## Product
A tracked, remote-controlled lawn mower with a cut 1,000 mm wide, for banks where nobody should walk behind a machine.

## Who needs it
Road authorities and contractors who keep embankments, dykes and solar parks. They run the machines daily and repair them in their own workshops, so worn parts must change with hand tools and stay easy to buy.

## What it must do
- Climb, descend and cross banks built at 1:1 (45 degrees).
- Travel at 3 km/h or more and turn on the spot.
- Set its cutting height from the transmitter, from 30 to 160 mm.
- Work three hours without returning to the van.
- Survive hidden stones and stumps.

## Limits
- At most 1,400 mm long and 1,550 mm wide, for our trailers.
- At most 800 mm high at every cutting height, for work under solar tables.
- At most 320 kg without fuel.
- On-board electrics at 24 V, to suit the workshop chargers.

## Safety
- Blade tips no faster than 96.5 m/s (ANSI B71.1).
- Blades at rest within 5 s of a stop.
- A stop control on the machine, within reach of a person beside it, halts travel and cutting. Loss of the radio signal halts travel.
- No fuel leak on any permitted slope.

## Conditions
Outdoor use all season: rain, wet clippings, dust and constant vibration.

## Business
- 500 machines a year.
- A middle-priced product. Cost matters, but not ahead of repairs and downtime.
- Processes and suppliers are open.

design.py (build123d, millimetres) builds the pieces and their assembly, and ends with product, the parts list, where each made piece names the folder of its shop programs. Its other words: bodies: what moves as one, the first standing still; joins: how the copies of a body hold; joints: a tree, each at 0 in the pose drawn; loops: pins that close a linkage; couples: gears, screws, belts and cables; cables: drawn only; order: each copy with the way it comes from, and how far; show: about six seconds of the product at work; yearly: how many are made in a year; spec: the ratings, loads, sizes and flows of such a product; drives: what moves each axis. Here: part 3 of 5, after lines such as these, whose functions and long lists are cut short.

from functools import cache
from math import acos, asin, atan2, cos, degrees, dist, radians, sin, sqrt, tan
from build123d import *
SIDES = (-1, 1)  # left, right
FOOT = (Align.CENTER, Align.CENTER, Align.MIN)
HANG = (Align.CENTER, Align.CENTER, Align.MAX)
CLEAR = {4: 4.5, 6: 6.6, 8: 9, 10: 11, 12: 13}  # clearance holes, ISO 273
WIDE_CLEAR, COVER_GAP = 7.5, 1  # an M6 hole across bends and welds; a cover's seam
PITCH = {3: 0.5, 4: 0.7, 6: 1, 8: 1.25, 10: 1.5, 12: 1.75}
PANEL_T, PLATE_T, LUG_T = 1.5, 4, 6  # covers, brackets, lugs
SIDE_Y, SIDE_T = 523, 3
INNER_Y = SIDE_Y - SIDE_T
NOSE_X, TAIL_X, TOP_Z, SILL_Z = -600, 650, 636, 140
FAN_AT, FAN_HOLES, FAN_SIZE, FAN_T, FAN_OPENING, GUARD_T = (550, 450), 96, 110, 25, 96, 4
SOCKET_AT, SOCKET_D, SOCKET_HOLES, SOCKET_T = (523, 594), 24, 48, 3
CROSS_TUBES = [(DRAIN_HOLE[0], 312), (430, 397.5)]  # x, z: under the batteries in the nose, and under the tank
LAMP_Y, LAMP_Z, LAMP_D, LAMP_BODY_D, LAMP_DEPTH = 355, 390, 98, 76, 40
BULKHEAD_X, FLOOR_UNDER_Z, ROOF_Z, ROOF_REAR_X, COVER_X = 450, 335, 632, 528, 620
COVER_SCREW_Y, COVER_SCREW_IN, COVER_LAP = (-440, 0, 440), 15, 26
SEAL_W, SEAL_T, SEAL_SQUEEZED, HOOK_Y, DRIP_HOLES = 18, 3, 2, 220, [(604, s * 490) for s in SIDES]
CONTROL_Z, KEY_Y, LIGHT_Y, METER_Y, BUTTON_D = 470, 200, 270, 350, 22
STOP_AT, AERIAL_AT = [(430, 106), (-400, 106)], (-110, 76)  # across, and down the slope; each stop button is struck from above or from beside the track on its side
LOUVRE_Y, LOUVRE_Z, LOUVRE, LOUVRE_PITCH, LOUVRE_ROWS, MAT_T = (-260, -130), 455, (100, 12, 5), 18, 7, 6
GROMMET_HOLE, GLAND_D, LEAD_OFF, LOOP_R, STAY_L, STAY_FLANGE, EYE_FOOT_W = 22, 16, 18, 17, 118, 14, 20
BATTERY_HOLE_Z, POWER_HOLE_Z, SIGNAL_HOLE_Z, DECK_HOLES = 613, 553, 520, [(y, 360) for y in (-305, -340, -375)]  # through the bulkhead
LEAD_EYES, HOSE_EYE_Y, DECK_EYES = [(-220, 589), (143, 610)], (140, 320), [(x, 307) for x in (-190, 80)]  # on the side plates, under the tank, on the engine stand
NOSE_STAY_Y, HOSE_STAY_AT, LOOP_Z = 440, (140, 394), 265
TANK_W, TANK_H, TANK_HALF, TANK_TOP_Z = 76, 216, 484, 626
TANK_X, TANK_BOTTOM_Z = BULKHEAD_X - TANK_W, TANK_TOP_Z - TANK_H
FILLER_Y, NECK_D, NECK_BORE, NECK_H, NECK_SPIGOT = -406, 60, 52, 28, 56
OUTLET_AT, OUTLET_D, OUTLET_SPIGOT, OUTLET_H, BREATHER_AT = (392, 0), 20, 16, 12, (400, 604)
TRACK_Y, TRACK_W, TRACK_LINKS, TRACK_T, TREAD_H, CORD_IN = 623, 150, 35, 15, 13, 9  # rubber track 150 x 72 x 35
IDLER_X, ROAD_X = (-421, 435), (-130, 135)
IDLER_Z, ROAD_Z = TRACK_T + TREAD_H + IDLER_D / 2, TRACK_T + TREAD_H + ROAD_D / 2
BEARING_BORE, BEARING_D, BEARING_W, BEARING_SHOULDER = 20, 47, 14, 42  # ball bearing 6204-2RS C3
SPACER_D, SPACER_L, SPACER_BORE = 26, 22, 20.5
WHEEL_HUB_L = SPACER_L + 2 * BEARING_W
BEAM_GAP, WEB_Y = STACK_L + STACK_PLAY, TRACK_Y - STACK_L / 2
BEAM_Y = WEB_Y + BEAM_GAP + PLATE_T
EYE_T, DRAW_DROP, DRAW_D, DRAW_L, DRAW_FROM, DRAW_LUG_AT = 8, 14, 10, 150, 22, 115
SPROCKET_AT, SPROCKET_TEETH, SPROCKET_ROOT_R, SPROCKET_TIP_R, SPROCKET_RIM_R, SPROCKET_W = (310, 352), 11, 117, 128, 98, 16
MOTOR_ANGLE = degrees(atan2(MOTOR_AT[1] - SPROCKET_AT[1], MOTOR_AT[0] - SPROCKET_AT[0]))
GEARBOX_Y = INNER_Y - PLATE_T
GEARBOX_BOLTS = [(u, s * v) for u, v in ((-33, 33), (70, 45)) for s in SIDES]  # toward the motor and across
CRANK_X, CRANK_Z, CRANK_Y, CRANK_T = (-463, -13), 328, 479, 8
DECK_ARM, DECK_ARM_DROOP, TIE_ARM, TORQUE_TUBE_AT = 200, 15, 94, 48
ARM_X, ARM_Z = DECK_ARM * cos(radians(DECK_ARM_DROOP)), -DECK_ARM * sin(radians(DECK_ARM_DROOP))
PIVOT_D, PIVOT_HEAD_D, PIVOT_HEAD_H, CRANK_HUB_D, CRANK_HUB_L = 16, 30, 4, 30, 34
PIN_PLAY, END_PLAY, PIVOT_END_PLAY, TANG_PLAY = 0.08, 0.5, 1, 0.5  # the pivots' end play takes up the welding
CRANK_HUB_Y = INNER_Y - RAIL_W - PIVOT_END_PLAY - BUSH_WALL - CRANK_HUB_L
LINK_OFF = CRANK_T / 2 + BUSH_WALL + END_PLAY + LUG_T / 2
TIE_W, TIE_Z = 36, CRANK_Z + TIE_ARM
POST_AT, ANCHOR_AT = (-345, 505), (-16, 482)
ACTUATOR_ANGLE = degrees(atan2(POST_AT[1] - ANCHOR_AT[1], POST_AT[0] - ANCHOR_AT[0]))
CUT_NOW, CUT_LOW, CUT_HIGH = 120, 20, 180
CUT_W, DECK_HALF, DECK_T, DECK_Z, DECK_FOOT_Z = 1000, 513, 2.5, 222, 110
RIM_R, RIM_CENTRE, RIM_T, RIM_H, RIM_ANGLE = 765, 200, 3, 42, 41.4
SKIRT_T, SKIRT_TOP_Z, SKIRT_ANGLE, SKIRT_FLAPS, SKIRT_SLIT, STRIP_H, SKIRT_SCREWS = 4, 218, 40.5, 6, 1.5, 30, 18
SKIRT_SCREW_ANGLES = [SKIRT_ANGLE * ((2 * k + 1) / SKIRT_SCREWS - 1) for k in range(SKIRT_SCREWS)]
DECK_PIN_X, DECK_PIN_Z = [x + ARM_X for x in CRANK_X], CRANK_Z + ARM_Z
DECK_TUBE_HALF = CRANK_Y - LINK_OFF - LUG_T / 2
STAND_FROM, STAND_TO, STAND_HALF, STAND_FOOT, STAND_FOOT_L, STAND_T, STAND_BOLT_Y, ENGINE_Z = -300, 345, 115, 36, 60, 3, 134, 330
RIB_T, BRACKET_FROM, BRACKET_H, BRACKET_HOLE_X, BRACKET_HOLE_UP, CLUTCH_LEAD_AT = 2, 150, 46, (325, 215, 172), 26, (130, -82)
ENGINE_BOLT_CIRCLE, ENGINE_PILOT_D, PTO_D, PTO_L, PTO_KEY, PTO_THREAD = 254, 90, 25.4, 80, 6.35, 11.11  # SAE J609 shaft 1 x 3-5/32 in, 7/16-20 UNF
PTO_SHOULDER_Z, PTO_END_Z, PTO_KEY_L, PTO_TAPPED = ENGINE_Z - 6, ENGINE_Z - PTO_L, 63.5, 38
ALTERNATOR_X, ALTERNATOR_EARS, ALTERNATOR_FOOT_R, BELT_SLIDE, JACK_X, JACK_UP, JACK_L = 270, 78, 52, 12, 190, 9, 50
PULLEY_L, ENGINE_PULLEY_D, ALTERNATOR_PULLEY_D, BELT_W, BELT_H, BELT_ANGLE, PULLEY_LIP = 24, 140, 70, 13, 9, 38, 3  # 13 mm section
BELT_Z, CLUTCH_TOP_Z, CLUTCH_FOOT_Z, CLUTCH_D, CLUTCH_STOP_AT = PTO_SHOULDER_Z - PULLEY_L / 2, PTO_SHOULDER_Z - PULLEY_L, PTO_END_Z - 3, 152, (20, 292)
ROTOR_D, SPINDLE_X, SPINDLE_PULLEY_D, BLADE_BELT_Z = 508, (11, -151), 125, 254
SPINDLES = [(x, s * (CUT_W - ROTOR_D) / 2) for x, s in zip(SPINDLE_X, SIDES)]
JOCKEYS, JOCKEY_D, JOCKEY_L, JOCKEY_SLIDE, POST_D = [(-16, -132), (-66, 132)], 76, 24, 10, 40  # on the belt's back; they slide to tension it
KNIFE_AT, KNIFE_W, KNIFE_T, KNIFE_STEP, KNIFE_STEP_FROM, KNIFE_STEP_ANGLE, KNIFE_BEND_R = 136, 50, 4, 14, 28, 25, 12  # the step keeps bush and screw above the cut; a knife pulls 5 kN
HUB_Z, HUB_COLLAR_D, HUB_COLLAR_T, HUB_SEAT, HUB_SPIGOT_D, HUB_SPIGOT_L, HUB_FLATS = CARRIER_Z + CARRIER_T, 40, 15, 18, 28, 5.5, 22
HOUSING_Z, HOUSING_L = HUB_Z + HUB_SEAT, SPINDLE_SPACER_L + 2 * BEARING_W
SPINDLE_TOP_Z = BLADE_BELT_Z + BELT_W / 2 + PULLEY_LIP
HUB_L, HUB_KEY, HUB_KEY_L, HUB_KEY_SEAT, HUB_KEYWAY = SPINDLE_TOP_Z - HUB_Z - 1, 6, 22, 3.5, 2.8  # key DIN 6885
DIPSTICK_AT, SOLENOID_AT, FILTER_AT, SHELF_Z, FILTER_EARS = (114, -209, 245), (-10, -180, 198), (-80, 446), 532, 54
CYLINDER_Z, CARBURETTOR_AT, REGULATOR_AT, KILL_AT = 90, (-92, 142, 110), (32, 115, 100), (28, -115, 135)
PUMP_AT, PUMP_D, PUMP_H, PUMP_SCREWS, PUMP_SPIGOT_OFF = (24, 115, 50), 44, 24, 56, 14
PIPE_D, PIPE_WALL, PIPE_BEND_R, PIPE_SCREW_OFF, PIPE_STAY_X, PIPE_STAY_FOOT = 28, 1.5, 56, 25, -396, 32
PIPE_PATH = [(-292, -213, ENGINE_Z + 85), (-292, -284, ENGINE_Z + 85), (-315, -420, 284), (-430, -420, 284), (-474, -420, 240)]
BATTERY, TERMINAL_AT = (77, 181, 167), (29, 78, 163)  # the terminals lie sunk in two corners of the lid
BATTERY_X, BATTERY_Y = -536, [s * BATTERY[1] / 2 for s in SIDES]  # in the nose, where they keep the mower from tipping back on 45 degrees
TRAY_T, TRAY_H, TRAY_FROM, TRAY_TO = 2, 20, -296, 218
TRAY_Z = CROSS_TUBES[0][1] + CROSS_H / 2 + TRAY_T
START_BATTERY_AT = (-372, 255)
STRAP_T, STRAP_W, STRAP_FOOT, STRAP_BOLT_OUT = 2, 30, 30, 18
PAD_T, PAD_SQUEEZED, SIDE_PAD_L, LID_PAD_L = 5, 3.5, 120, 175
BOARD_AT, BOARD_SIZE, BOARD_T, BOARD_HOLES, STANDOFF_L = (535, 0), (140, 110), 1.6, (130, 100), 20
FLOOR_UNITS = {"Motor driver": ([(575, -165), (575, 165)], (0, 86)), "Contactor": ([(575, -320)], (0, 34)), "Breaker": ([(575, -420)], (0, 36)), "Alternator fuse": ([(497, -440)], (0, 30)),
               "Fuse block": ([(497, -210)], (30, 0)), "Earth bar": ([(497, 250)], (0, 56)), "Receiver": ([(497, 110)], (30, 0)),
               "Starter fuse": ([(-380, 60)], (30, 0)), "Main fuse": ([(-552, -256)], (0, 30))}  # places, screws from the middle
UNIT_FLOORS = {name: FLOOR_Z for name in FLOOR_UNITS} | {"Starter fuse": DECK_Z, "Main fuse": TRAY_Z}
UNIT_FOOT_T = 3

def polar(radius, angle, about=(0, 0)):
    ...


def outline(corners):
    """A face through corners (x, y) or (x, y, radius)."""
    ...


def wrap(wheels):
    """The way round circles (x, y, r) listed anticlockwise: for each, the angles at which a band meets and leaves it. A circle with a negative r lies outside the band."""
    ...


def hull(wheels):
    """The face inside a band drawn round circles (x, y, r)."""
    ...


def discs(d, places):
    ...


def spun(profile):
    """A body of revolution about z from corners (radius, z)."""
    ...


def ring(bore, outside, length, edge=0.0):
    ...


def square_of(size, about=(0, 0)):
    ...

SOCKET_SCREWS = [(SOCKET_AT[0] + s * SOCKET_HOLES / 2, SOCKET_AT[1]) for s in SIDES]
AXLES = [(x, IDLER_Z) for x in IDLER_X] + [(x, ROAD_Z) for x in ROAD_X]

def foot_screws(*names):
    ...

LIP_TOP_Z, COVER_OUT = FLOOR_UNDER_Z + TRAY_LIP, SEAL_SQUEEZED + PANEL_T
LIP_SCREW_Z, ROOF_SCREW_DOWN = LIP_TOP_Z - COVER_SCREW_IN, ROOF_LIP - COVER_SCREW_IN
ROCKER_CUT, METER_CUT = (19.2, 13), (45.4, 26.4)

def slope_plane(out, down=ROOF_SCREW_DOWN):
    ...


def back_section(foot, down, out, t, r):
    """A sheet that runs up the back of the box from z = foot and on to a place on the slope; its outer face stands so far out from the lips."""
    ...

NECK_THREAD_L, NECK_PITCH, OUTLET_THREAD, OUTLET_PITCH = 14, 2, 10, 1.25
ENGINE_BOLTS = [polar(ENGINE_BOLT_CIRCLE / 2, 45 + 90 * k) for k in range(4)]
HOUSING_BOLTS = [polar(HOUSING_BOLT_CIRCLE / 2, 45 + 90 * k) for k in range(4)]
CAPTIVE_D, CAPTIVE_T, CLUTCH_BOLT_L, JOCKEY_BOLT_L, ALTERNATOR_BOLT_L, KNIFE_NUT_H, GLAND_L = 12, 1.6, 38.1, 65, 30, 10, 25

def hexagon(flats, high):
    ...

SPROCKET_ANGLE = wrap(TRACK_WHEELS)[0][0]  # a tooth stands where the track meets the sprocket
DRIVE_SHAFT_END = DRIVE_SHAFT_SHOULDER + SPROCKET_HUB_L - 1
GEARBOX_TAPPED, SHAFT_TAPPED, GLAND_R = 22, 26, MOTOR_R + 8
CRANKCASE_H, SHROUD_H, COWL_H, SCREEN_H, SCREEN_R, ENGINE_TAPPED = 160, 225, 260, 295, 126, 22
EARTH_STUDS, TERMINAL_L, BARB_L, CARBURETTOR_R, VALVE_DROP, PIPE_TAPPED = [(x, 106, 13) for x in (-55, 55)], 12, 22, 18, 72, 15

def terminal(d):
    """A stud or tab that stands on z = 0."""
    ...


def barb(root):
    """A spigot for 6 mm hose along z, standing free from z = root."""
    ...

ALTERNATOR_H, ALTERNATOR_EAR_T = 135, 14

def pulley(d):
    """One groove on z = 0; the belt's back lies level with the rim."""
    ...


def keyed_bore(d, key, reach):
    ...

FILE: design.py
def make_spindle_pulley():
    """Its nose bears on the upper bearing's inner ring."""
    foot, top = HOUSING_Z + HOUSING_L - BLADE_BELT_Z, SPINDLE_TOP_Z - BLADE_BELT_Z
    with BuildPart() as wheel_:
        add(pulley(SPINDLE_PULLEY_D))
        add(spun([(0, foot), (HUB_SPIGOT_D / 2, foot), (HUB_SPIGOT_D / 2, foot + 2), (HUB_COLLAR_D / 2, foot + 2), (HUB_COLLAR_D / 2, top), (0, top)]))
        extrude(keyed_bore(BEARING_BORE + 0.04, HUB_KEY, BEARING_BORE / 2 + HUB_KEYWAY), amount=-foot, both=True, mode=Mode.SUBTRACT)
    return wheel_.part


JOCKEY_SLEEVE = (10.2, 22, JOCKEY_L)


def make_jockey_pulley():
    r, bore = JOCKEY_D / 2, JOCKEY_SLEEVE[1] / 2 + 0.03
    half = [(r, 8), (r + 4, 9), (r + 4, 10), (r - 2, 10), (r - 2, 1.5), (bore + 9, 1.5), (bore + 9, 7), (bore, 7)]
    return spun(half + [(a, -z) for a, z in half[::-1]])


def v_belt(wheels):
    """Its back runs round the circles (x, y, r); the first stands on the origin."""
    narrow, back = BELT_W / 2 - BELT_H * tan(radians(BELT_ANGLE / 2)), wheels[0][2]
    path = hull(wheels).faces()[0].outer_wire()
    with BuildPart() as belt:
        with BuildSketch(Plane.XZ.rotated((0, 0, sum(wrap(wheels)[0]) / 2))):
            add(outline([(back, -BELT_W / 2), (back - BELT_H, -narrow), (back - BELT_H, narrow), (back, BELT_W / 2)]))
        sweep(path=path)
    return belt.part


def make_belt():
    return v_belt([(0, 0, ENGINE_PULLEY_D / 2), (ALTERNATOR_X, 0, ALTERNATOR_PULLEY_D / 2)])


def make_blade_belt():
    return v_belt([(0, 0, CLUTCH_D / 2), (*JOCKEYS[1], -JOCKEY_D / 2), (*SPINDLES[1], SPINDLE_PULLEY_D / 2), (*SPINDLES[0], SPINDLE_PULLEY_D / 2), (*JOCKEYS[0], -JOCKEY_D / 2)])


# ---------------------------------------------------------------- bought: fuel system, lamps, electrics
TAP_H, TAP_THREAD_L, TAP_SEAL_T, FILTER_D, FILTER_H = 32, 12, 1, 84, 92
TAP_Z, TAP_BARB_DOWN, TAP_BARB_ROOT = TANK_BOTTOM_Z - OUTLET_H - TAP_SEAL_T, 16, 10
FILTER_BARB_Z, FILTER_INLET, FILTER_OUTLET, HOSE_D = 18, (38, -22), FILTER_D / 2, 11


def make_fuel_cap():
    """Vented and lockable; its key is a piece of its own."""
    with BuildPart() as cap:
        add(spun([(NECK_D / 2, -14), (34, -14), (34, 0), (44, 0), (44, 9), (36, 16), (20, 19), (20, 25), (0, 25), (0, 0), (NECK_D / 2, 0)]))
        with Locations((-16, 22, 16)):
            Box(26, 22, 9, rotation=(0, 0, 35), align=FOOT)
    return cap.part


def make_cap_key():
    with BuildPart() as key:
        with BuildSketch(Plane.XZ.rotated((0, 0, -30))):
            add(outline([(-5, 0), (5, 0), (5, 8), (13, 12), (13, 38, 10), (-13, 38, 10), (-13, 12), (-5, 8)]))
            add(discs(6, [(0, 30)]), mode=Mode.SUBTRACT)
        extrude(amount=3, both=True)
    return key.part


def make_fuel_tap():
    with BuildPart() as tap:
        Cylinder(OUTLET_THREAD / 2, TAP_THREAD_L, align=FOOT)
        add(hexagon(17, -6))
        Cylinder(8, TAP_H - 8, align=HANG)
        with Locations((0, 0, 8 - TAP_H)):
            Box(6, 20, 8, align=HANG)
        with Locations(Pos(0, 0, -TAP_BARB_DOWN) * Rot(-90, 0, 0)):
            add(barb(TAP_BARB_ROOT))
            Cylinder(2, TAP_BARB_ROOT + BARB_L, align=FOOT, mode=Mode.SUBTRACT)
        Cylinder(2, 2 * TAP_BARB_DOWN + 5, mode=Mode.SUBTRACT)
    return tap.part


def make_breather():
    with BuildPart() as plug_:
        Cylinder(OUTLET_THREAD / 2, TAP_THREAD_L, align=HANG)
        add(hexagon(17, 5))
        add(spun([(0, 5), (7, 5), (7, 9, 3), (0, 9)]))
    return plug_.part


def make_hose_clip():
    with BuildPart() as clip:
        add(ring(HOSE_D, HOSE_D + 1.6, 8))
        with Locations((HOSE_D / 2 + 0.2, 0, 4)):
            Box(6, 10, 8, align=(Align.MIN, Align.CENTER, Align.CENTER))
    return clip.part


def make_fuel_filter():
    with BuildPart() as bowl:
        with BuildSketch():
            SlotOverall(2 * FILTER_EARS + 18, 30)
            add(discs(CLEAR[6], [(s * FILTER_EARS, 0) for s in SIDES]), mode=Mode.SUBTRACT)
        extrude(amount=PLATE_T)
        r = FILTER_D / 2
        add(spun([(0, 0), (r - 2, 0), (r - 2, FILTER_H - 14), (r, FILTER_H - 14), (r, FILTER_H, 3), (r - 10, FILTER_H), (r - 11, FILTER_H - 3), (0, FILTER_H - 3)]))
        with Locations((0, 0, FILTER_H - 3)):
            Box(40, 8, 6, align=FOOT)
        with Locations(Pos(0, FILTER_INLET[1], FILTER_BARB_Z) * Rot(0, 90, 0)):
            add(barb(FILTER_INLET[0]))
        with Locations(Pos(0, 0, FILTER_BARB_Z) * Rot(90, 0, 0)):
            add(barb(FILTER_OUTLET))
    return bowl.part


LAMP_RIM_T, LAMP_LENS_R, LAMP_SEAT_R = 4.5, 43, 46


def make_lamp_body():
    """It shines along z, and bears on the panel with z = 0; its rim is rolled over lens and reflector."""
    r = LAMP_BODY_D / 2
    return spun([(0, -LAMP_DEPTH), (r - 8, -LAMP_DEPTH), (r, 12 - LAMP_DEPTH), (r, 0), (LAMP_D / 2, 0), (LAMP_D / 2, LAMP_RIM_T, 2), (LAMP_LENS_R, LAMP_RIM_T), (LAMP_LENS_R, LAMP_RIM_T - 1),
                 (LAMP_SEAT_R, LAMP_RIM_T - 1), (LAMP_SEAT_R, 1), (r - 3, 1), (r - 3, -12), (0, -12)])


def make_lamp_reflector():
    with BuildPart() as reflector:
        add(spun([(0, -12), (LAMP_BODY_D / 2 - 3, -12), (LAMP_BODY_D / 2 - 3, 1), (LAMP_SEAT_R, 1), (LAMP_SEAT_R, 2), (0, 2)]))
        with Locations((0, 0, 2)), Locations((0, 0), *[polar(27, 60 * k) for k in range(6)]):
            Cone(3, 13, 9, align=HANG, mode=Mode.SUBTRACT)
    return reflector.part


def make_lamp_lens():
    return spun([(0, 2), (LAMP_SEAT_R, 2), (LAMP_SEAT_R, LAMP_RIM_T - 1), (LAMP_LENS_R, LAMP_RIM_T - 1), (LAMP_LENS_R, 6, 2), (0, 6)])


def make_battery():
    x, y, z = TERMINAL_AT
    with BuildPart() as battery:
        Box(*BATTERY, align=FOOT)
        with Locations(*[(x, s * y, BATTERY[2]) for s in SIDES]):
            Box(BATTERY[0] - 2 * x, BATTERY[1] - 2 * y, TERMINAL_L + 2, align=HANG, mode=Mode.SUBTRACT)
        with Locations(*[(x, s * y, z - TERMINAL_L) for s in SIDES]):
            add(terminal(12))
    return battery.part

def make_battery_pad(length):
    """Drawn as thick as it is sold; the strap squeezes it."""
    with BuildPart() as pad:
        Box(STRAP_W, length, PAD_T, align=HANG)
    return pad.part


def make_cover_seal():
    """A frame on the lips and ledges, drawn as thick as it is sold."""
    half, w = INNER_Y - COVER_GAP, SEAL_W / 2
    with BuildPart() as seal:
        with BuildSketch(Plane.XZ):
            add(back_section(LIP_SCREW_Z - w, ROOF_SCREW_DOWN - w, SEAL_T, SEAL_T, 2 * PANEL_T))
        extrude(amount=half, both=True)
        with BuildSketch(Plane.XZ):
            add(back_section(LIP_SCREW_Z + w, ROOF_SCREW_DOWN + w, 2 * SEAL_T, 3 * SEAL_T, 1))
        extrude(amount=half - SEAL_W, both=True, mode=Mode.SUBTRACT)
        with Locations(*COVER_SCREWS):
            Cylinder(CLEAR[6] / 2, 4 * SEAL_T, mode=Mode.SUBTRACT)
    return seal.part


def make_louvre_mat():
    with BuildPart() as mat:
        Box(LOUVRE_Y[1] - LOUVRE_Y[0] + LOUVRE[0] + 20, LOUVRE_PITCH * LOUVRE_ROWS + 14, MAT_T, align=FOOT)
    return mat.part


def make_floor_unit(name, size, studs):
    """A boxed unit on a screwed foot, with its terminals on top."""
    dx, dy = FLOOR_UNITS[name][1]
    with BuildPart() as unit:
        with BuildSketch():
            RectangleRounded(max(size[0], 2 * dx + 14), max(size[1], 2 * dy + 14), 4)
            add(discs(CLEAR[4], [(s * dx, s * dy) for s in SIDES]), mode=Mode.SUBTRACT)
        extrude(amount=UNIT_FOOT_T)
        with BuildSketch():
            RectangleRounded(*size[:2], 4)
        extrude(amount=size[2])
        with Locations(*[(x, y, size[2]) for x, y in studs]):
            Cylinder(4, 10, align=FOOT)
    return unit.part


UNIT_SHAPES = {"Motor driver": ((70, 156, 45), [(0, y) for y in (-60, -30, 0, 30, 60)]), "Contactor": ((50, 50, 60), [(0, -14), (0, 14), (-16, 0), (16, 0)]),
               "Breaker": ((62, 48, 36), [(-18, 0), (18, 0)]), "Receiver": ((44, 32, 16), [(-12, 0), (12, 0)]),
               "Fuse block": ((44, 56, 30), [(x, y) for y in (-14, 14) for x in (-12, 12)]), "Starter fuse": ((44, 60, 26), [(0, 18), (-10, -18), (10, -18)]),
               "Earth bar": ((24, 98, 14), [(0, y) for y in range(-40, 41, 16)]), **{name: ((36, 44, 26), [(0, 12), (0, -12)]) for name in ("Alternator fuse", "Main fuse")}}


def make_fan():
    with BuildPart() as fan:
        with BuildSketch():
            RectangleRounded(FAN_SIZE, FAN_SIZE, 6)
            Circle(FAN_OPENING / 2 + 3, mode=Mode.SUBTRACT)
            add(discs(CLEAR[4], square_of(FAN_HOLES)), mode=Mode.SUBTRACT)
        extrude(amount=FAN_T)
        with BuildSketch(Plane.XY.offset(FAN_T)):
            Circle(20)
            with PolarLocations(35, 4):
                Rectangle(36, 4)
        extrude(amount=-4)
        with Locations((0, 0, FAN_T)):
            Cylinder(4, FAN_T - 4, align=HANG)
    return fan.part


def make_fan_wheel():
    with BuildPart() as wheel_:
        with Locations((0, 0, 3)):
            Cylinder(20, FAN_T - 7.2, align=FOOT)
        with Locations((0, 0, 12)), PolarLocations(32, 7):
            Box(30, 22, 1.5, rotation=(35, 0, 0))
        with Locations((0, 0, 3.8)):
            Cylinder(4.03, FAN_T, align=FOOT, mode=Mode.SUBTRACT)
    return wheel_.part


def make_air_filter():
    with BuildPart() as guard:
        with BuildSketch():
            RectangleRounded(FAN_SIZE - 2, FAN_SIZE - 2, 5)
            add(discs(CLEAR[4], square_of(FAN_HOLES)), mode=Mode.SUBTRACT)
        extrude(amount=GUARD_T)
        with Locations((0, 0, GUARD_T)):
            Box(FAN_HOLES - 10, FAN_HOLES - 10, 2, mode=Mode.SUBTRACT)
    return guard.part


def make_socket():
    with BuildPart() as socket:
        with BuildSketch():
            add(hull([(-SOCKET_HOLES / 2, 0, 7), (0, 0, 19)]))
            add(hull([(SOCKET_HOLES / 2, 0, 7), (0, 0, 19)]))
            add(discs(CLEAR[4], [(s * SOCKET_HOLES / 2, 0) for s in SIDES]), mode=Mode.SUBTRACT)
        extrude(amount=SOCKET_T)
        add(spun([(0, -30), (SOCKET_D / 2, -30), (SOCKET_D / 2, 0), (17, 0), (17, 11, 3), (0, 11)]))
    return socket.part


def make_control(head):
    """A 22 mm panel unit; head is its outline outside the panel."""
    return spun([(0, -CONTROL_DEPTH), (10, -CONTROL_DEPTH), (10, -16), (BUTTON_D / 2, -16), (BUTTON_D / 2, 0), *head])


STOP_HEAD, KEY_HEAD, AERIAL_HEAD = [(15, 0), (15, 8), (11, 8), (11, 17), (20, 17), (20, 29, 8), (0, 29)], [(15, 0), (15, 8), (10, 10), (9, 24, 2), (0, 24)], [(23, 0), (23, 16, 8), (0, 16)]
SOCKET_HEAD, CONTROL_DEPTH = [(15, 0), (15, 14), (11, 14), (8, 36), (0, 36)], 42  # with its plug screwed on


def make_rocker():
    with BuildPart() as rocker:
        Box(ROCKER_CUT[0] - 0.2, ROCKER_CUT[1] - 0.2, 20, align=HANG)
        Box(21, 15, 2, align=FOOT)
        Box(16, 10, 4, align=FOOT)
        with Locations((0, 0, -PANEL_T)):  # its barbs
            Box(ROCKER_CUT[0] + 1, 6, 3, align=HANG)
    return rocker.part


def make_meter():
    with BuildPart() as meter:
        Box(METER_CUT[0] - 0.2, METER_CUT[1] - 0.2, 20, align=HANG)
        Box(48, 29, 2.5, align=FOOT)
        with Locations((0, 0, -PANEL_T)):  # its barbs
            Box(METER_CUT[0] + 1, 8, 3, align=HANG)
    return meter.part


# ---------------------------------------------------------------- where everything goes
def across(x, y, z, angle=0):
    """For a piece whose x runs along the machine and whose y is up."""
    return Pos(x, y, z) * Rot(90, 0, 0) * Rot(0, 0, angle)


def outward(side, x, y, z, angle=0):
    """With its z pointing out of that side, y from the middle, and its x turned up from the rear by angle."""
    return Pos(x, side * y, z) * Rot(-90 * side, 0, 0) * Rot(0, 0, -side * angle)


def inward(side, x, y, z, angle=0):
    return outward(-side, x, -y, z, angle)


def facing(x, y, z, way):
    """With its z along way and its x across the machine."""
    return Plane((x, y, z), x_dir=(0, 1, 0), z_dir=way).location


def standing(x, y, z, side):
    """For a plate that stands across the machine: x toward that side, y up."""
    return Plane((x, y, z), x_dir=(0, side, 0), z_dir=(side, 0, 0)).location


def hanging(x, y, z):
    return Pos(x, y, z) * Rot(180, 0, 0)


UP, DOWN, FORE, AFT = (0, 0, 1), (0, 0, -1), (-1, 0, 0), (1, 0, 0)
WHEELS = [(s, x, z) for s in SIDES for x, z in AXLES]  # on each side: front idler, rear idler, front and rear road wheel
FACES = [(-1, WEB_Y - PLATE_T), (1, BEAM_Y)]  # the beam's inner and outer face
TENSIONERS = [(s, x, -end, s * way, s * y) for s in SIDES for x, end in zip(IDLER_X, SIDES) for way, y in FACES]  # side, idler, way to the lug, way off the face, the face
DRAW_Z, DRAW_OFF = IDLER_Z - DRAW_DROP, EYE_T + DRAW_D / 2
AXLE_ENDS = [outward(s * way, x, way * y + EYE_T * (z == IDLER_Z), z) for s, x, z in WHEELS for way, y in FACES]
BEARING_SEATS = [outward(s, x, TRACK_Y + y, z) for s, x, z in WHEELS for y in (-WHEEL_HUB_L / 2, SPACER_L / 2)] + [Pos(x, y, HOUSING_Z + z) for x, y in SPINDLES for z in (0, HOUSING_L - BEARING_W)]
CRANKS = [(s, x) for s in SIDES for x in CRANK_X]
PIN_OUT, PIN_IN = CRANK_Y + LINK_OFF + LUG_T / 2, DECK_TUBE_HALF
LINK_PINS = ([inward(s, x + ARM_X, PIN_IN, DECK_PIN_Z, 270) for s, x in CRANKS]
             + [outward(s, x, PIN_OUT, TIE_Z, 270) if x == CRANK_X[0] else inward(s, x, CRANK_Y - CRANK_T / 2 - END_PLAY, TIE_Z, 270) for s, x in CRANKS]
             + [outward(s, POST_AT[0], PIN_OUT, POST_AT[1], 270) for s in SIDES])
LINK_BUSHES = [inward(s, x + ARM_X, CRANK_Y - CRANK_T / 2, DECK_PIN_Z) for s, x in CRANKS] + [outward(s, x, CRANK_Y + CRANK_T / 2, TIE_Z) for s, x in CRANKS]  # their flanges face lug or tie bar
PIVOT_BUSHES = [outward(s, x, CRANK_HUB_Y + CRANK_HUB_L, CRANK_Z) for s, x in CRANKS] + [inward(s, x, CRANK_HUB_Y, CRANK_Z) for s, x in CRANKS]
PIVOT_PINS = [outward(s, x, SIDE_Y, CRANK_Z, 270) for s, x in CRANKS]
DECK_ENDS = [Pos(RIM_CENTRE, 0, 0) * Rot(0, 0, 180), Pos(-RIM_CENTRE, 0, 0)]  # front, rear
SKIRT_SCREWS_AT = [(end, a) for end in DECK_ENDS for a in SKIRT_SCREW_ANGLES]
ROTOR_ANGLES = (60, 150)
ROTORS = [Pos(x, y, 0) * Rot(0, 0, a) for (x, y), a in zip(SPINDLES, ROTOR_ANGLES)]
KNIVES = [rotor * Rot(0, 0, a) * Pos(KNIFE_AT, 0, 0) for rotor in ROTORS for a in (0, 180)]
HOUSING_SCREWS = [Pos(x + dx, y + dy, DECK_Z) for x, y in SPINDLES for dx, dy in HOUSING_BOLTS]
ENGINE = Pos(0, 0, ENGINE_Z)
PUMP = ENGINE * Pos(PUMP_AT) * Rot(-90, 0, 0)
ALTERNATOR_FEET = [Pos(ALTERNATOR_X, s * ALTERNATOR_EARS, ENGINE_Z + ALTERNATOR_EAR_T) for s in SIDES]
PIPE_JOINT = Pos(PIPE_PATH[0]) * Rot(90, 0, 0)
BRACKET_Y = 2 * STAND_T - STAND_HALF
BRACKET_HOLES = [(x, BRACKET_Y, ENGINE_Z + BRACKET_HOLE_UP) for x in BRACKET_HOLE_X]
GLANDS = ([(facing(BULKHEAD_X, y, z, FORE), PANEL_T) for y, z in DECK_HOLES] + [(across(*p), STAND_T) for p in BRACKET_HOLES[:2]] + [(Pos(*CLUTCH_LEAD_AT, ENGINE_Z), STAND_T)])  # and the wall that each passes
SIDE_EYES = [Plane((x, s * INNER_Y, z), x_dir=(0, -s, 0), z_dir=AFT).location for s in SIDES for x, z in LEAD_EYES]
TANK_EYES = [Plane((OUTLET_AT[0], y, TANK_BOTTOM_Z), x_dir=DOWN, z_dir=(0, 1, 0)).location for y in HOSE_EYE_Y]
STAND_EYES = [facing(x, STAND_HALF, z, AFT) for x, z in DECK_EYES]
STAYS = ([Plane((CROSS_TUBES[0][0], s * NOSE_STAY_Y, TRAY_Z - TRAY_T), x_dir=UP, z_dir=(0, -1, 0)).location for s in SIDES]
         + [Plane((HOSE_STAY_AT[0], INNER_Y, HOSE_STAY_AT[1]), x_dir=(0, -1, 0), z_dir=FORE).location])
GROMMETS = [place * Pos(LEAD_OFF, 0, 0) for place in SIDE_EYES] + [place * Pos(STAY_L, 0, 0) for place in STAYS] + [place * Pos(LEAD_OFF, 0, 0) for place in TANK_EYES + STAND_EYES]
BREATHER = outward(1, BREATHER_AT[0], TANK_HALF - PANEL_T / 2, BREATHER_AT[1])
HOSE_ENDS = [Pos(OUTLET_AT[0], OUTLET_AT[1] + TAP_BARB_ROOT, TAP_Z - TAP_BARB_DOWN) * Rot(-90, 0, 0) * Rot(0, 0, 180),
             Pos(FILTER_AT[0] + FILTER_INLET[0], FILTER_AT[1] + FILTER_INLET[1], SHELF_Z + FILTER_BARB_Z) * Rot(0, 90, 0) * Rot(0, 0, 180),
             across(FILTER_AT[0], FILTER_AT[1] - FILTER_OUTLET, SHELF_Z + FILTER_BARB_Z, 90), ENGINE * Pos(CARBURETTOR_AT) * Rot(-90, 0, 0) * Pos(0, 0, CARBURETTOR_R + 5),
             *[PUMP * Rot(0, 0, turn) * Pos(PUMP_SPIGOT_OFF, 0, PUMP_H) for turn in (0, 180)]]  # the roots of the six spigots
GEARBOXES = [outward(s, SPROCKET_AT[0], GEARBOX_Y, SPROCKET_AT[1], MOTOR_ANGLE) for s in SIDES]
DRIVE_SHAFTS = [outward(s, SPROCKET_AT[0], GEARBOX_Y, SPROCKET_AT[1], SPROCKET_ANGLE) for s in SIDES]
ACTUATORS = [outward(s, ANCHOR_AT[0], CRANK_Y, ANCHOR_AT[1], ACTUATOR_ANGLE) for s in SIDES]
LAMPS = [facing(NOSE_X, s * LAMP_Y, LAMP_Z, FORE) for s in SIDES]
COVER_SCREWS = [slope_plane(COVER_OUT).location * Pos(y, 0, 0) for y in COVER_SCREW_Y] + [facing(COVER_X, y, LIP_SCREW_Z, AFT) for y in COVER_SCREW_Y]
*STOP_BUTTONS, AERIAL = (slope_plane(COVER_OUT, down).location * Pos(y, 0, 0) for y, down in (*STOP_AT, AERIAL_AT))  # right and left stop button
POWER_SWITCH, ENGINE_SOCKET = facing(COVER_X, KEY_Y, CONTROL_Z, AFT), across(*BRACKET_HOLES[2])
SMALL_SCREWS = [outward(-1, x, SIDE_Y + GUARD_T, z) for x, z in square_of(FAN_HOLES, FAN_AT)] + [outward(-1, x, SIDE_Y + SOCKET_T, z) for x, z in SOCKET_SCREWS]
SMALL_NUTS = ([inward(-1, x, INNER_Y, z) for x, z in square_of(FAN_HOLES, FAN_AT) + SOCKET_SCREWS] + [inward(1, x, INNER_Y - FAN_T, z) for x, z in square_of(FAN_HOLES, FAN_AT)])
FAN = inward(1, FAN_AT[0], INNER_Y, FAN_AT[1])
BATTERIES = [Pos(BATTERY_X, y, TRAY_Z) for y in BATTERY_Y] + [Pos(*START_BATTERY_AT, DECK_Z)]
BOARD_Z, FUSE_SCREWS = FLOOR_UNDER_Z + STANDOFF_L, [(x, y, UNIT_FLOORS[name], t) for name, t in (("Starter fuse", DECK_T), ("Main fuse", TRAY_T)) for x, y in foot_screws(name)]


def of(name, *numbers):
    return [f"{name}-{k}" for k in numbers]


def all_of(name, count):
    return of(name, *range(1, count + 1))


def put(copies, way=None, travel=100, **more):
    return {"put": [copies] if isinstance(copies, str) else copies, **({"from": list(way), "travel": travel} if way else {}), **more}


def group(name, steps):
    return {"group": name, "steps": steps}


def y_way(side):
    return 0, side, 0


def out_of(place):
    return tuple(round(v, 6) for v in Plane(place).z_dir)


# ---------------------------------------------------------------- pieces
RED, BLACK, ZINC, STEEL, YELLOW_ZINC = "#d2121c paint", "#141416 paint", "zinc steel", "mild steel S235", "#c4ad62 zinc steel"
MADE = {(STEEL, RED): ["Cross tube", "Anchor bracket", "Filter shelf", "Beam bridge", "Tension lug", "Hood cheek", "Hood rest", "Cover hook", "Battery tray"],
        ("structural steel S355", RED): ["Left side plate", "Right side plate", "Left beam", "Right beam", "Beam web", "Side rail", "Motor plate", "Gusset", "Front rib"],
        ("steel DC01", RED): ["Hood", "Vent mesh", "Rear tray", "Rear roof", "Rear cover", "Cover ledge", "Lead eye", "Lead stay"],
        ("steel DC01", BLACK): ["Tank front", "Tank back", "Tank end", "Breather end", "Battery strap", "Deck strap", "Belt guard"], ("steel DC01", "steel"): ["Sump"], (STEEL, "steel"): ["Feed tube"],
        (STEEL, BLACK): ["Filler neck", "Outlet boss", "Crank hub", "Torque tube", "Deck shell", "Deck doubler", "Deck rim", "Skirt strip", "Deck tube", "Crush sleeve", "Deck lug", "Deck stop",
                         "Engine stand", "Stand rib", "Jack lug", "Lead bracket", "Tail pipe", "Pipe flange", "Pipe stay"],
        ("structural steel S355", BLACK): ["Bell crank", "Tie bar"], ("wear steel 450 HB", BLACK): ["Blade carrier"],
        (STEEL, ZINC): ["Tension eye"],
        ("steel C45", ZINC): ["Axle", "Blade hub", "Knife bush"], ("steel C45", YELLOW_ZINC): ["Pivot pin", "Link pin"],
        ("free-cutting steel 11SMnPb30", ZINC): ["Wheel spacer", "Spindle spacer", "Anchor sleeve"],
        ("aluminium 6061-T6", "aluminium"): ["Spindle housing", "Jockey post"],
        ("ductile iron", ZINC): ["Idler", "Road wheel"],
        ("cast steel", BLACK): ["Sprocket"], ("alloy steel 42CrMo4", "blackened steel"): ["Knife"], ("rubber NR", "black rubber"): ["Skirt"], ("FR4", "green"): ["Relay board"]}
STANDARD = {"Axle bolt": "ISO4017 M12x30", "Draw screw": "ROD M10x150", "Draw nut": "ISO4032 M10", "Motor bolt": "ISO4017 M10x25", "Sprocket bolt": "ISO4017 M10x25",
            "Pivot clip": "DIN6799 12", "Link clip": "DIN6799 9", "Anchor bolt": "ISO4017 M10x70", "Anchor nut": "ISO7040 M10",
            "Stand bolt": "ISO4017 M8x45", "Stand nut": "ISO7040 M8", "Engine bolt": "ISO4017 M8x20", "Alternator nut": "ISO4032 M8", "Jack screw": "ISO4017 M8x50", "Jack nut": "ISO4032 M8",
            "Clutch stop": "ISO4017 M8x30", "Stop nut": "ISO7040 M8", "Jockey nut": "ISO7040 M10", "Housing bolt": "ISO4017 M8x20", "Pulley bolt": "ISO4017 M8x25", "Carrier bolt": "ISO4017 M12x30",
            "Knife bolt": "ISO10642 M10x30", "Skirt nut": "ISO7040 M6", "Belt guard screw": "ISO4762 M6x10", "Pipe bolt": "ISO4017 M6x16", "Pipe nut": "ISO7040 M6",
            "Tank screw": "ISO4762 M6x10", "Filter screw": "ISO4762 M6x10", "Cover screw": "ISO4762 M6x12", "Clinch nut": "CLINCH M6", "Strap stud": "STUD M6x16", "Strap bolt": "ISO4017 M6x16", "Strap nut": "ISO7040 M6",
            "Unit screw": "ISO7045 M4x12", "Unit nut": "ISO10511 M4", "Fuse screw": "ISO7045 M4x12", "Fuse nut": "ISO10511 M4", "Gland": "GLAND M16",
            "Standoff": "STANDOFF M3x20", "Board screw": "ISO7045 M3x6", "Guard screw": "ISO7045 M4x16", "Fan screw": "ISO7045 M4x35", "Small nut": "ISO10511 M4"}
GEARMOTOR = "brushless gear motor 24 V 1200 W, 2950 rpm, 40:1 gearbox, with Hall sensors and spring-applied brake"  # 3.9 N m x 40 x 0.92 = 143 N m
ACTUATOR = "linear actuator 24 V 50 W, 1500 N, stroke 100, self-locking screw, with adjustable limit switches set to 276 and 357.5 between pins"
PETROL_ENGINE = ("vertical-shaft petrol engine, single-cylinder four-stroke motor of 452 cc and 9 kW, governed to 2800 rpm, shaft 1 x 3-5/32 in, with electric starter, charging coil and regulator, "
                 "fuel pump, fuel cut-off valve that shuts without current, and silencer with spark arrester and gasket")
WHEEL_BEARING, JOCKEY = "sealed ball bearing 6204-2RS C3", "flat idler pulley 76 mm with sealed ball bearing, bore 10"
CLUTCH = "electromagnetic blade clutch 24 V 50 W, 80 N m, with spring-applied brake of 7 N m, bore 25.4, 152 mm pulley"  # the rotors' 4 kJ are braked in under 4 s
ALTERNATOR = "self-exciting alternator 28 V 70 A with regulator and pulley"
LAMP, COOLING_FAN, FUEL_CAP = "LED headlamp 24 V 10 W, sealed, with plug, M76 body", "fan 110 x 110 x 25 with brushless motor 24 V 3 W", "fuel cap M60 x 2 with gasket, roll-over vent, lock and key"


def thread(d, start, end, male=False, pitch=None):
    return {"male": male, "d": d, "pitch": pitch or PITCH[d], "from": list(start), "to": list(end)}


def bought(name, finish, grams, material=None, threads=None):
    return {"bought": name, "finish": finish, "grams": grams, **({"material": material} if material else {}), **({"threads": threads} if threads else {})}


BUTTON_THREAD = [thread(BUTTON_D, (0, 0, 0), (0, 0, -16), True, 1)]
pieces = {name: {"folder": name.lower().replace(" ", "_"), "material": material, "finish": finish} for (material, finish), names in MADE.items() for name in names}
pieces |= {name: {"bought": size} for name, size in STANDARD.items()}
pieces["Hose eye"] = pieces["Stand eye"] = {**pieces["Lead eye"], "finish": BLACK}
pieces["Anchor bolt"]["finish"] = "blackened steel"
for name in ("Belt guard screw", "Tank screw", "Filter screw", "Cover screw"):  # those without a locknut are set with threadlocker
    pieces[name]["finish"] = ZINC
for name in ("Axle bolt", "Guard screw"):
    pieces[name]["finish"] = YELLOW_ZINC
for name, length, grams in (("Hood screw", 12, 6), ("Skirt screw", 20, 7.5)):
    pieces[name] = bought(f"socket cap screw M6 x {length} with captive washer, ISO 10644", YELLOW_ZINC, grams, "bolt steel 23MnB4", [thread(6, (0, 0, 0), (0, 0, CAPTIVE_T - length), True)])
for name, d, length, free, grams in (("Alternator bolt", 8, ALTERNATOR_BOLT_L, 8, 17), ("Jockey bolt", 10, JOCKEY_BOLT_L, 39, 50)):
    pieces[name] = bought(f"cup head bolt with short square neck ISO 8678 M{d} x {length}, 8.8", ZINC, grams, "bolt steel 23MnB4", [thread(d, (0, 0, -free), (0, 0, -length), True)])
for d, grams, names in ((8, 3, ("Engine", "Alternator", "Housing", "Pulley")), (10, 5, ("Motor", "Sprocket")), (12, 9, ("Axle", "Carrier"))):
    pieces |= {f"{name} washer": bought(f"wedge-lock washer DIN 25201-4 for M{d}, wide", ZINC, grams, "steel C45") for name in names}
pieces["Filler neck"]["threads"] = [thread(NECK_D, (0, 0, NECK_H), (0, 0, NECK_H - NECK_THREAD_L), True, NECK_PITCH)]
pieces |= {
    "Track": bought("rubber track 150 x 72 x 35 with steel cores and cords", "black rubber", 11000, "rubber"),
    "Bearing outer": bought(WHEEL_BEARING, "steel", 70, "bearing steel 100Cr6"),
    "Bearing inner": bought(WHEEL_BEARING, "steel", 36, "bearing steel 100Cr6"),
    "Gearbox": bought(GEARMOTOR, "#26282c paint", 4400, "aluminium A380", [thread(10, (*p, 0), (*p, -GEARBOX_TAPPED)) for p in GEARBOX_BOLTS]),
    "Drive motor": bought(GEARMOTOR, "#26282c paint", 5400, "aluminium A380"),
    "Drive shaft": bought(GEARMOTOR, "steel", 900, "alloy steel 42CrMo4", [thread(10, (0, 0, DRIVE_SHAFT_END), (0, 0, DRIVE_SHAFT_END - SHAFT_TAPPED))]),
    "Drive key": bought("parallel key DIN 6885 A 8 x 7 x 45", "steel", 19, "steel C45"),
    "End washer": bought("washer ISO 7094 10", ZINC, 19, STEEL),
    "Spindle washer": bought("washer ISO 7094 8", ZINC, 13, STEEL),
    "Blade washer": bought("washer ISO 7094 12", ZINC, 43, STEEL),
    "Pivot bush": bought("wrapped PTFE-lined flanged bush ISO 3547 16 x 18 x 17", "bronze", 9, "phosphor bronze"),
    "Link bush": bought("wrapped PTFE-lined flanged bush ISO 3547 12 x 14 x 9", "bronze", 4, "phosphor bronze"),
    "Actuator case": bought(ACTUATOR, "aluminium", 1150, "aluminium 6063-T6"),
    "Actuator rod": bought(ACTUATOR, "stainless steel", 300, "stainless steel 304"),
    "Crankcase": bought(PETROL_ENGINE, "aluminium", 14900, "aluminium A380", [thread(8, (*p, 0), (*p, ENGINE_TAPPED)) for p in ENGINE_BOLTS]),
    "Shroud": bought(PETROL_ENGINE, "#26282c plastic", 1800, "PA6-GF30"),
    "Fan screen": bought(PETROL_ENGINE, "#26282c plastic", 200, "PA6-GF30"),
    "Crankshaft": bought(PETROL_ENGINE, "blackened steel", 9500, "ductile iron", [thread(PTO_THREAD, (0, 0, PTO_END_Z - ENGINE_Z), (0, 0, PTO_END_Z - ENGINE_Z + PTO_TAPPED), pitch=1.27)]),
    "Dipstick tube": bought(PETROL_ENGINE, "black plastic", 80, "PA6"),
    "Dipstick cap": bought(PETROL_ENGINE, "#f2cf10 plastic", 30, "PA6"),
    "Starter": bought(PETROL_ENGINE, "black paint", 2000, STEEL),
    "Carburettor": bought(PETROL_ENGINE, "aluminium", 480, "aluminium A380"),
    "Fuel pump": bought(PETROL_ENGINE, "aluminium", 110, "aluminium A380"),
    "Regulator": bought(PETROL_ENGINE, "aluminium", 120, "aluminium A380"),
    "Silencer": bought(PETROL_ENGINE, "black paint", 1900, STEEL, [thread(6, Vector(PIPE_PATH[0]) + (0, 0, z), Vector(PIPE_PATH[0]) + (0, PIPE_TAPPED, z)) for z in (s * PIPE_SCREW_OFF - ENGINE_Z for s in SIDES)]),
    "Heat shield": bought(PETROL_ENGINE, ZINC, 220, "galvanised steel DX51D"),
    "Alternator": bought(ALTERNATOR, "black paint", 3900, "aluminium A380"),
    "Alternator rotor": bought(ALTERNATOR, ZINC, 600, STEEL),
    "Engine pulley": bought("V-belt pulley, one 13 mm groove, 140 mm, bore 25.4 with keyway", "blackened steel", 1100, "cast iron"),
    "Belt": bought("cogged V-belt AVX 13 x 875", "black rubber", 95, "rubber"),
    "Rotor key": bought("parallel key 1/4 x 1/4 x 2-1/2 in", "steel", 20, "steel C45"),
    "Clutch field": bought(CLUTCH, ZINC, 1400, STEEL),
    "Clutch pulley": bought(CLUTCH, ZINC, 2200, STEEL),
    "Clutch washer": bought("clutch washer 11.5 x 45 x 4, hardened", "blackened steel", 46, "alloy steel 42CrMo4"),
    "Clutch bolt": bought("hexagon bolt 7/16-20 UNF x 1-1/2 in, grade 8, with locking patch", ZINC, 40, "bolt steel 23MnB4", [thread(PTO_THREAD, (0, 0, 0), (0, 0, -CLUTCH_BOLT_L), True, 1.27)]),
    "Blade belt": bought("mower V-belt with aramid cords 4L650, 13 x 1651", "black rubber", 160, "rubber"),
    "Spindle pulley": bought("pressed steel V-belt pulley, one 13 mm groove, 125 mm, bore 20 with keyway", ZINC, 520, STEEL),
    "Spindle key": bought("parallel key DIN 6885 A 6 x 6 x 22", "steel", 6, "steel C45"),
    "Jockey pulley": bought(JOCKEY, ZINC, 190, STEEL),
    "Jockey sleeve": bought(JOCKEY, "steel", 50, "bearing steel 100Cr6"),
    "Knife nut": bought("all-metal locknut ISO 7042 M10", ZINC, 12, "bolt steel 23MnB4", [thread(10, (0, 0, 0), (0, 0, KNIFE_NUT_H))]),
    "Fuel cap": bought(FUEL_CAP, "#0a8fd8 paint", 180, "zinc", [thread(NECK_D, (0, 0, -14), (0, 0, 0), pitch=NECK_PITCH)]),
    "Cap key": bought(FUEL_CAP, "black plastic", 12, "PA6"),
    "Fuel tap": bought("fuel tap M10 x 1.25 with strainer and barb for 6 mm hose", "zinc", 60, "zinc", [thread(OUTLET_THREAD, (0, 0, 0), (0, 0, TAP_THREAD_L), True, OUTLET_PITCH)]),
    "Tap seal": bought("copper sealing ring DIN 7603 A 10 x 14", "copper", 0.6, "copper"),
    "Breather": bought("tank breather M10 x 1.25 with roll-over valve, opening at 0.03 bar", "brass", 18, "brass C360", [thread(OUTLET_THREAD, (0, 0, 0), (0, 0, -TAP_THREAD_L), True, OUTLET_PITCH)]),
    "Hose clip": bought("screw hose clip 10-12 mm", ZINC, 5, STEEL),
    "Fuel filter": bought("fuel filter with screw lid, for 6 mm hose", "black plastic", 280, "PA6"),
    "Lamp body": bought(LAMP, "black paint", 160, "aluminium A380", [thread(LAMP_BODY_D, (0, 0, 0), (0, 0, 12 - LAMP_DEPTH), True, 2)]),
    "Lamp reflector": bought(LAMP, "chrome", 30, "PC"),
    "Lamp lens": bought(LAMP, "clear", 20, "PC"),
    "Lamp nut": bought("panel nut M76 x 2", "black plastic", 15, "PA6", [thread(LAMP_BODY_D, (0, 0, 0), (0, 0, 8), pitch=2)]),
    "Battery": bought("sealed lead-acid battery 12 V 20 Ah, 181 x 77 x 167", "dark grey plastic", 5700, "ABS"),
    "Battery pad": bought(f"self-adhesive EPDM foam strip 30 x 5, {SIDE_PAD_L} long", "black rubber", 2.5, "foam"),
    "Lid pad": bought(f"self-adhesive EPDM foam strip 30 x 5, {LID_PAD_L} long", "black rubber", 3.5, "foam"),
    "Cover seal": bought("self-adhesive EPDM foam strip 18 x 3, laid as a frame", "black rubber", 20, "foam"),
    "Louvre mat": bought("open-cell filter foam mat 6 thick", "black rubber", 6, "foam"),
    "Main fuse": bought("sealed holder with a bolt-down fuse of 200 A", "black plastic", 60, "PA6-GF30"),
    "Alternator fuse": bought("covered holder with a bolt-down fuse of 80 A", "black plastic", 50, "PA6-GF30"),
    "Earth bar": bought("bus bar 200 A with six studs", "black plastic", 110, "PA6-GF30"),
    "Fuse block": bought("covered holder with two blade fuses of 15 A", "black plastic", 50, "PA6"),
    "Starter fuse": bought("sealed holder with a bolt-down fuse of 150 A and a blade fuse of 7.5 A", "black plastic", 60, "PA6-GF30"),
    "Motor driver": bought("brushless motor driver 24 V, 60 A rated, 90 A peak, with brake output", "aluminium", 650, "aluminium 6063-T6"),
    "Contactor": bought("contactor 24 V 200 A", "black plastic", 380, "PA6-GF30"),
    "Breaker": bought("circuit breaker 150 A with manual trip, as isolator", "black plastic", 130, "PA6-GF30"),
    "Receiver": bought("radio receiver 2.4 GHz 5 V, six channels, with fail-safe", "black plastic", 20, "ABS"),
    "Fan": bought(COOLING_FAN, "black plastic", 90, "PBT-GF30"),
    "Fan wheel": bought(COOLING_FAN, "black plastic", 40, "PBT-GF30"),
    "Air filter": bought("fan filter guard with foam mat", "black plastic", 25, "ABS"),
    "Charging socket": bought("charging socket 28 V 10 A with cap", "black plastic", 25, "PA6"),
    "Stop button": bought("emergency stop button 22 mm, 24 V 5 A, one opening and one closing contact", "red plastic", 45, "PA6", BUTTON_THREAD),
    "Power switch": bought("selector switch 22 mm, 24 V 10 A", "black plastic", 35, "PA6", BUTTON_THREAD),
    "Aerial": bought("puck aerial 2.4 GHz, M22 stud", "black plastic", 40, "ASA", BUTTON_THREAD),
    "Panel nut": bought("panel nut M22 x 1", "black plastic", 3, "PA6", [thread(BUTTON_D, (0, 0, 0), (0, 0, 5), pitch=1)]),
    "Light switch": bought("sealed rocker switch 24 V 6 A, snap-in", "black plastic", 6, "PA6"),
    "Meter": bought("panel voltmeter 24 V, snap-in", "black plastic", 20, "ABS"),
    "Engine socket": bought("sealed six-pole panel socket M22 with keyed screw plug, 13 A", "black plastic", 45, "PA6", BUTTON_THREAD),
    "Gland nut": bought("gland nut M16 x 1.5", "black plastic", 2, "PA6", [thread(GLAND_D, (0, 0, 0), (0, 0, 5), pitch=1.5)]),
    "Grommet": bought("rubber grommet for a 22 mm hole", "black rubber", 3, "rubber"),
    **{f"{name} lead seal": bought(f"sealing grommet IP67 for a 22 mm hole and {leads}", "black rubber", 4, "rubber") for name, leads in (("Battery", "a 9 mm lead"), ("Motor", "a 12 mm lead"), ("Signal", "three 6 mm leads"))},
}

# ---------------------------------------------------------------- bodies, joints, joins and order of assembly
NAMES = {-1: "left", 1: "right"}
WHEEL_NAMES = ["front idler", "rear idler", "front road wheel", "rear road wheel"]
ENGINE_PARTS = [f"{name}-1" for name in ("Crankcase", "Shroud", "Fan screen", "Dipstick tube", "Dipstick cap", "Starter", "Carburettor", "Fuel pump", "Regulator", "Silencer", "Heat shield")]
STAND_FITTINGS = [*all_of("Stand rib", 2), "Jack lug-1", "Lead bracket-1", *all_of("Stand eye", 2)]
ON_DECK = {"Deck shell": 1, "Deck doubler": 1, "Deck rim": 2, "Deck tube": 2, "Deck lug": 4, "Deck stop": 2, "Crush sleeve": 4, "Link pin": 4, "Link clip": 4,
           "Skirt": 2, "Skirt strip": 2, "Skirt screw": 2 * SKIRT_SCREWS, "Skirt nut": 2 * SKIRT_SCREWS, "Engine stand": 1, "Stand bolt": 4, "Stand nut": 4, "Engine bolt": 4, "Engine washer": 4, "Engine socket": 1,
           "Alternator": 1, "Alternator bolt": 2, "Alternator washer": 2, "Alternator nut": 2, "Jack screw": 1, "Jack nut": 1, "Belt": 1, "Clutch field": 1, "Clutch stop": 1, "Stop nut": 1,
           "Spindle housing": 2, "Housing washer": 8, "Housing bolt": 8, "Jockey post": 2, "Jockey sleeve": 2, "Jockey bolt": 2, "Jockey nut": 2, "Blade belt": 1, "Belt guard": 2, "Belt guard screw": 4,
           "Tail pipe": 1, "Pipe flange": 1, "Pipe stay": 1, "Pipe bolt": 3, "Pipe nut": 1, "Deck strap": 1, "Strap bolt": 2, "Starter fuse": 1, "Fuse screw": 2, "Fuse nut": 2}  # how many of each
bodies = {"chassis": ["Left side plate-1"],
          "front cranks": ["Torque tube-1"],
          "deck": [*[copy for name, count in ON_DECK.items() for copy in all_of(name, count)], *ENGINE_PARTS, *STAND_FITTINGS, *of("Bearing outer", 17, 18, 19, 20), *of("Clinch nut", 11, 12, 13, 14),
                   *of("Gland", 4, 5, 6), *of("Gland nut", 4, 5, 6), "Panel nut-4", *of("Grommet", 10, 11), *of("Hose clip", 4, 5, 6), "Battery-3", "Lid pad-3", *of("Battery pad", 3, 4), *of("Strap nut", 3, 4)],
          "rotor": ["Crankshaft-1", "Engine pulley-1", "Rotor key-1", "Clutch pulley-1", "Clutch washer-1", "Clutch bolt-1"],
          "alternator": ["Alternator rotor-1"], "fan": ["Fan wheel-1"]}
joints, loops, couples, drives, joins = [], [], [], [], []
frame_steps, wheel_steps, drive_steps, crank_steps, link_steps, spindle_steps, cutter_steps = [], [], [], [], [], [], []


def hinge(name, on, moves, at, axis=(0, 1, 0), **more):
    joints.append({"name": name, "type": "hinge", "on": on, "moves": moves, "at": list(at), "axis": list(axis), **more})


def join(kind, copy, *others):
    joins.extend([copy, other, kind] for other in others)


def crank_turn(cut):
    return degrees(asin((ARM_Z + cut - CUT_NOW) / DECK_ARM)) + DECK_ARM_DROOP


def bushing(c, side):
    return [put([f"Pivot bush-{c}", f"Link bush-{c + 4}"], y_way(side), 40), put([f"Pivot bush-{c + 4}", f"Link bush-{c}"], y_way(-side), 40)]


LIFT_RANGE = [round(crank_turn(cut), 1) for cut in (CUT_LOW, CUT_HIGH)]
hinge("deck lift", "chassis", "front cranks", (CRANK_X[0], 0, CRANK_Z), (0, -1, 0), range=LIFT_RANGE, holds_by=["Actuator case-1", "Actuator rod-1"])  # both actuators hold it, and their limit switches end its range
hinge("deck hanger", "front cranks", "deck", (DECK_PIN_X[0], 0, DECK_PIN_Z))
hinge("rotor", "deck", "rotor", (0, 0, ENGINE_Z), DOWN)

hinge("alternator", "deck", "alternator", (ALTERNATOR_X, 0, ENGINE_Z), DOWN)
hinge("fan", "chassis", "fan", (FAN_AT[0], INNER_Y - FAN_T / 2, FAN_AT[1]))
couples.append({"follows": "alternator", "drive": "rotor", "between": ["Alternator rotor-1", "Engine pulley-1"], "belt": "Belt-1"})
drives += [{"joint": "rotor", "by": ["Crankcase-1", "Crankshaft-1"], "rated": 28, "peak": 30, "speed": 2800 * 6, "brake": True},  # the brake is the clutch's, and stops the rotors
           {"joint": "fan", "by": ["Fan-1", "Fan wheel-1"], "rated": 0.005, "peak": 0.01, "speed": 2400 * 6}]
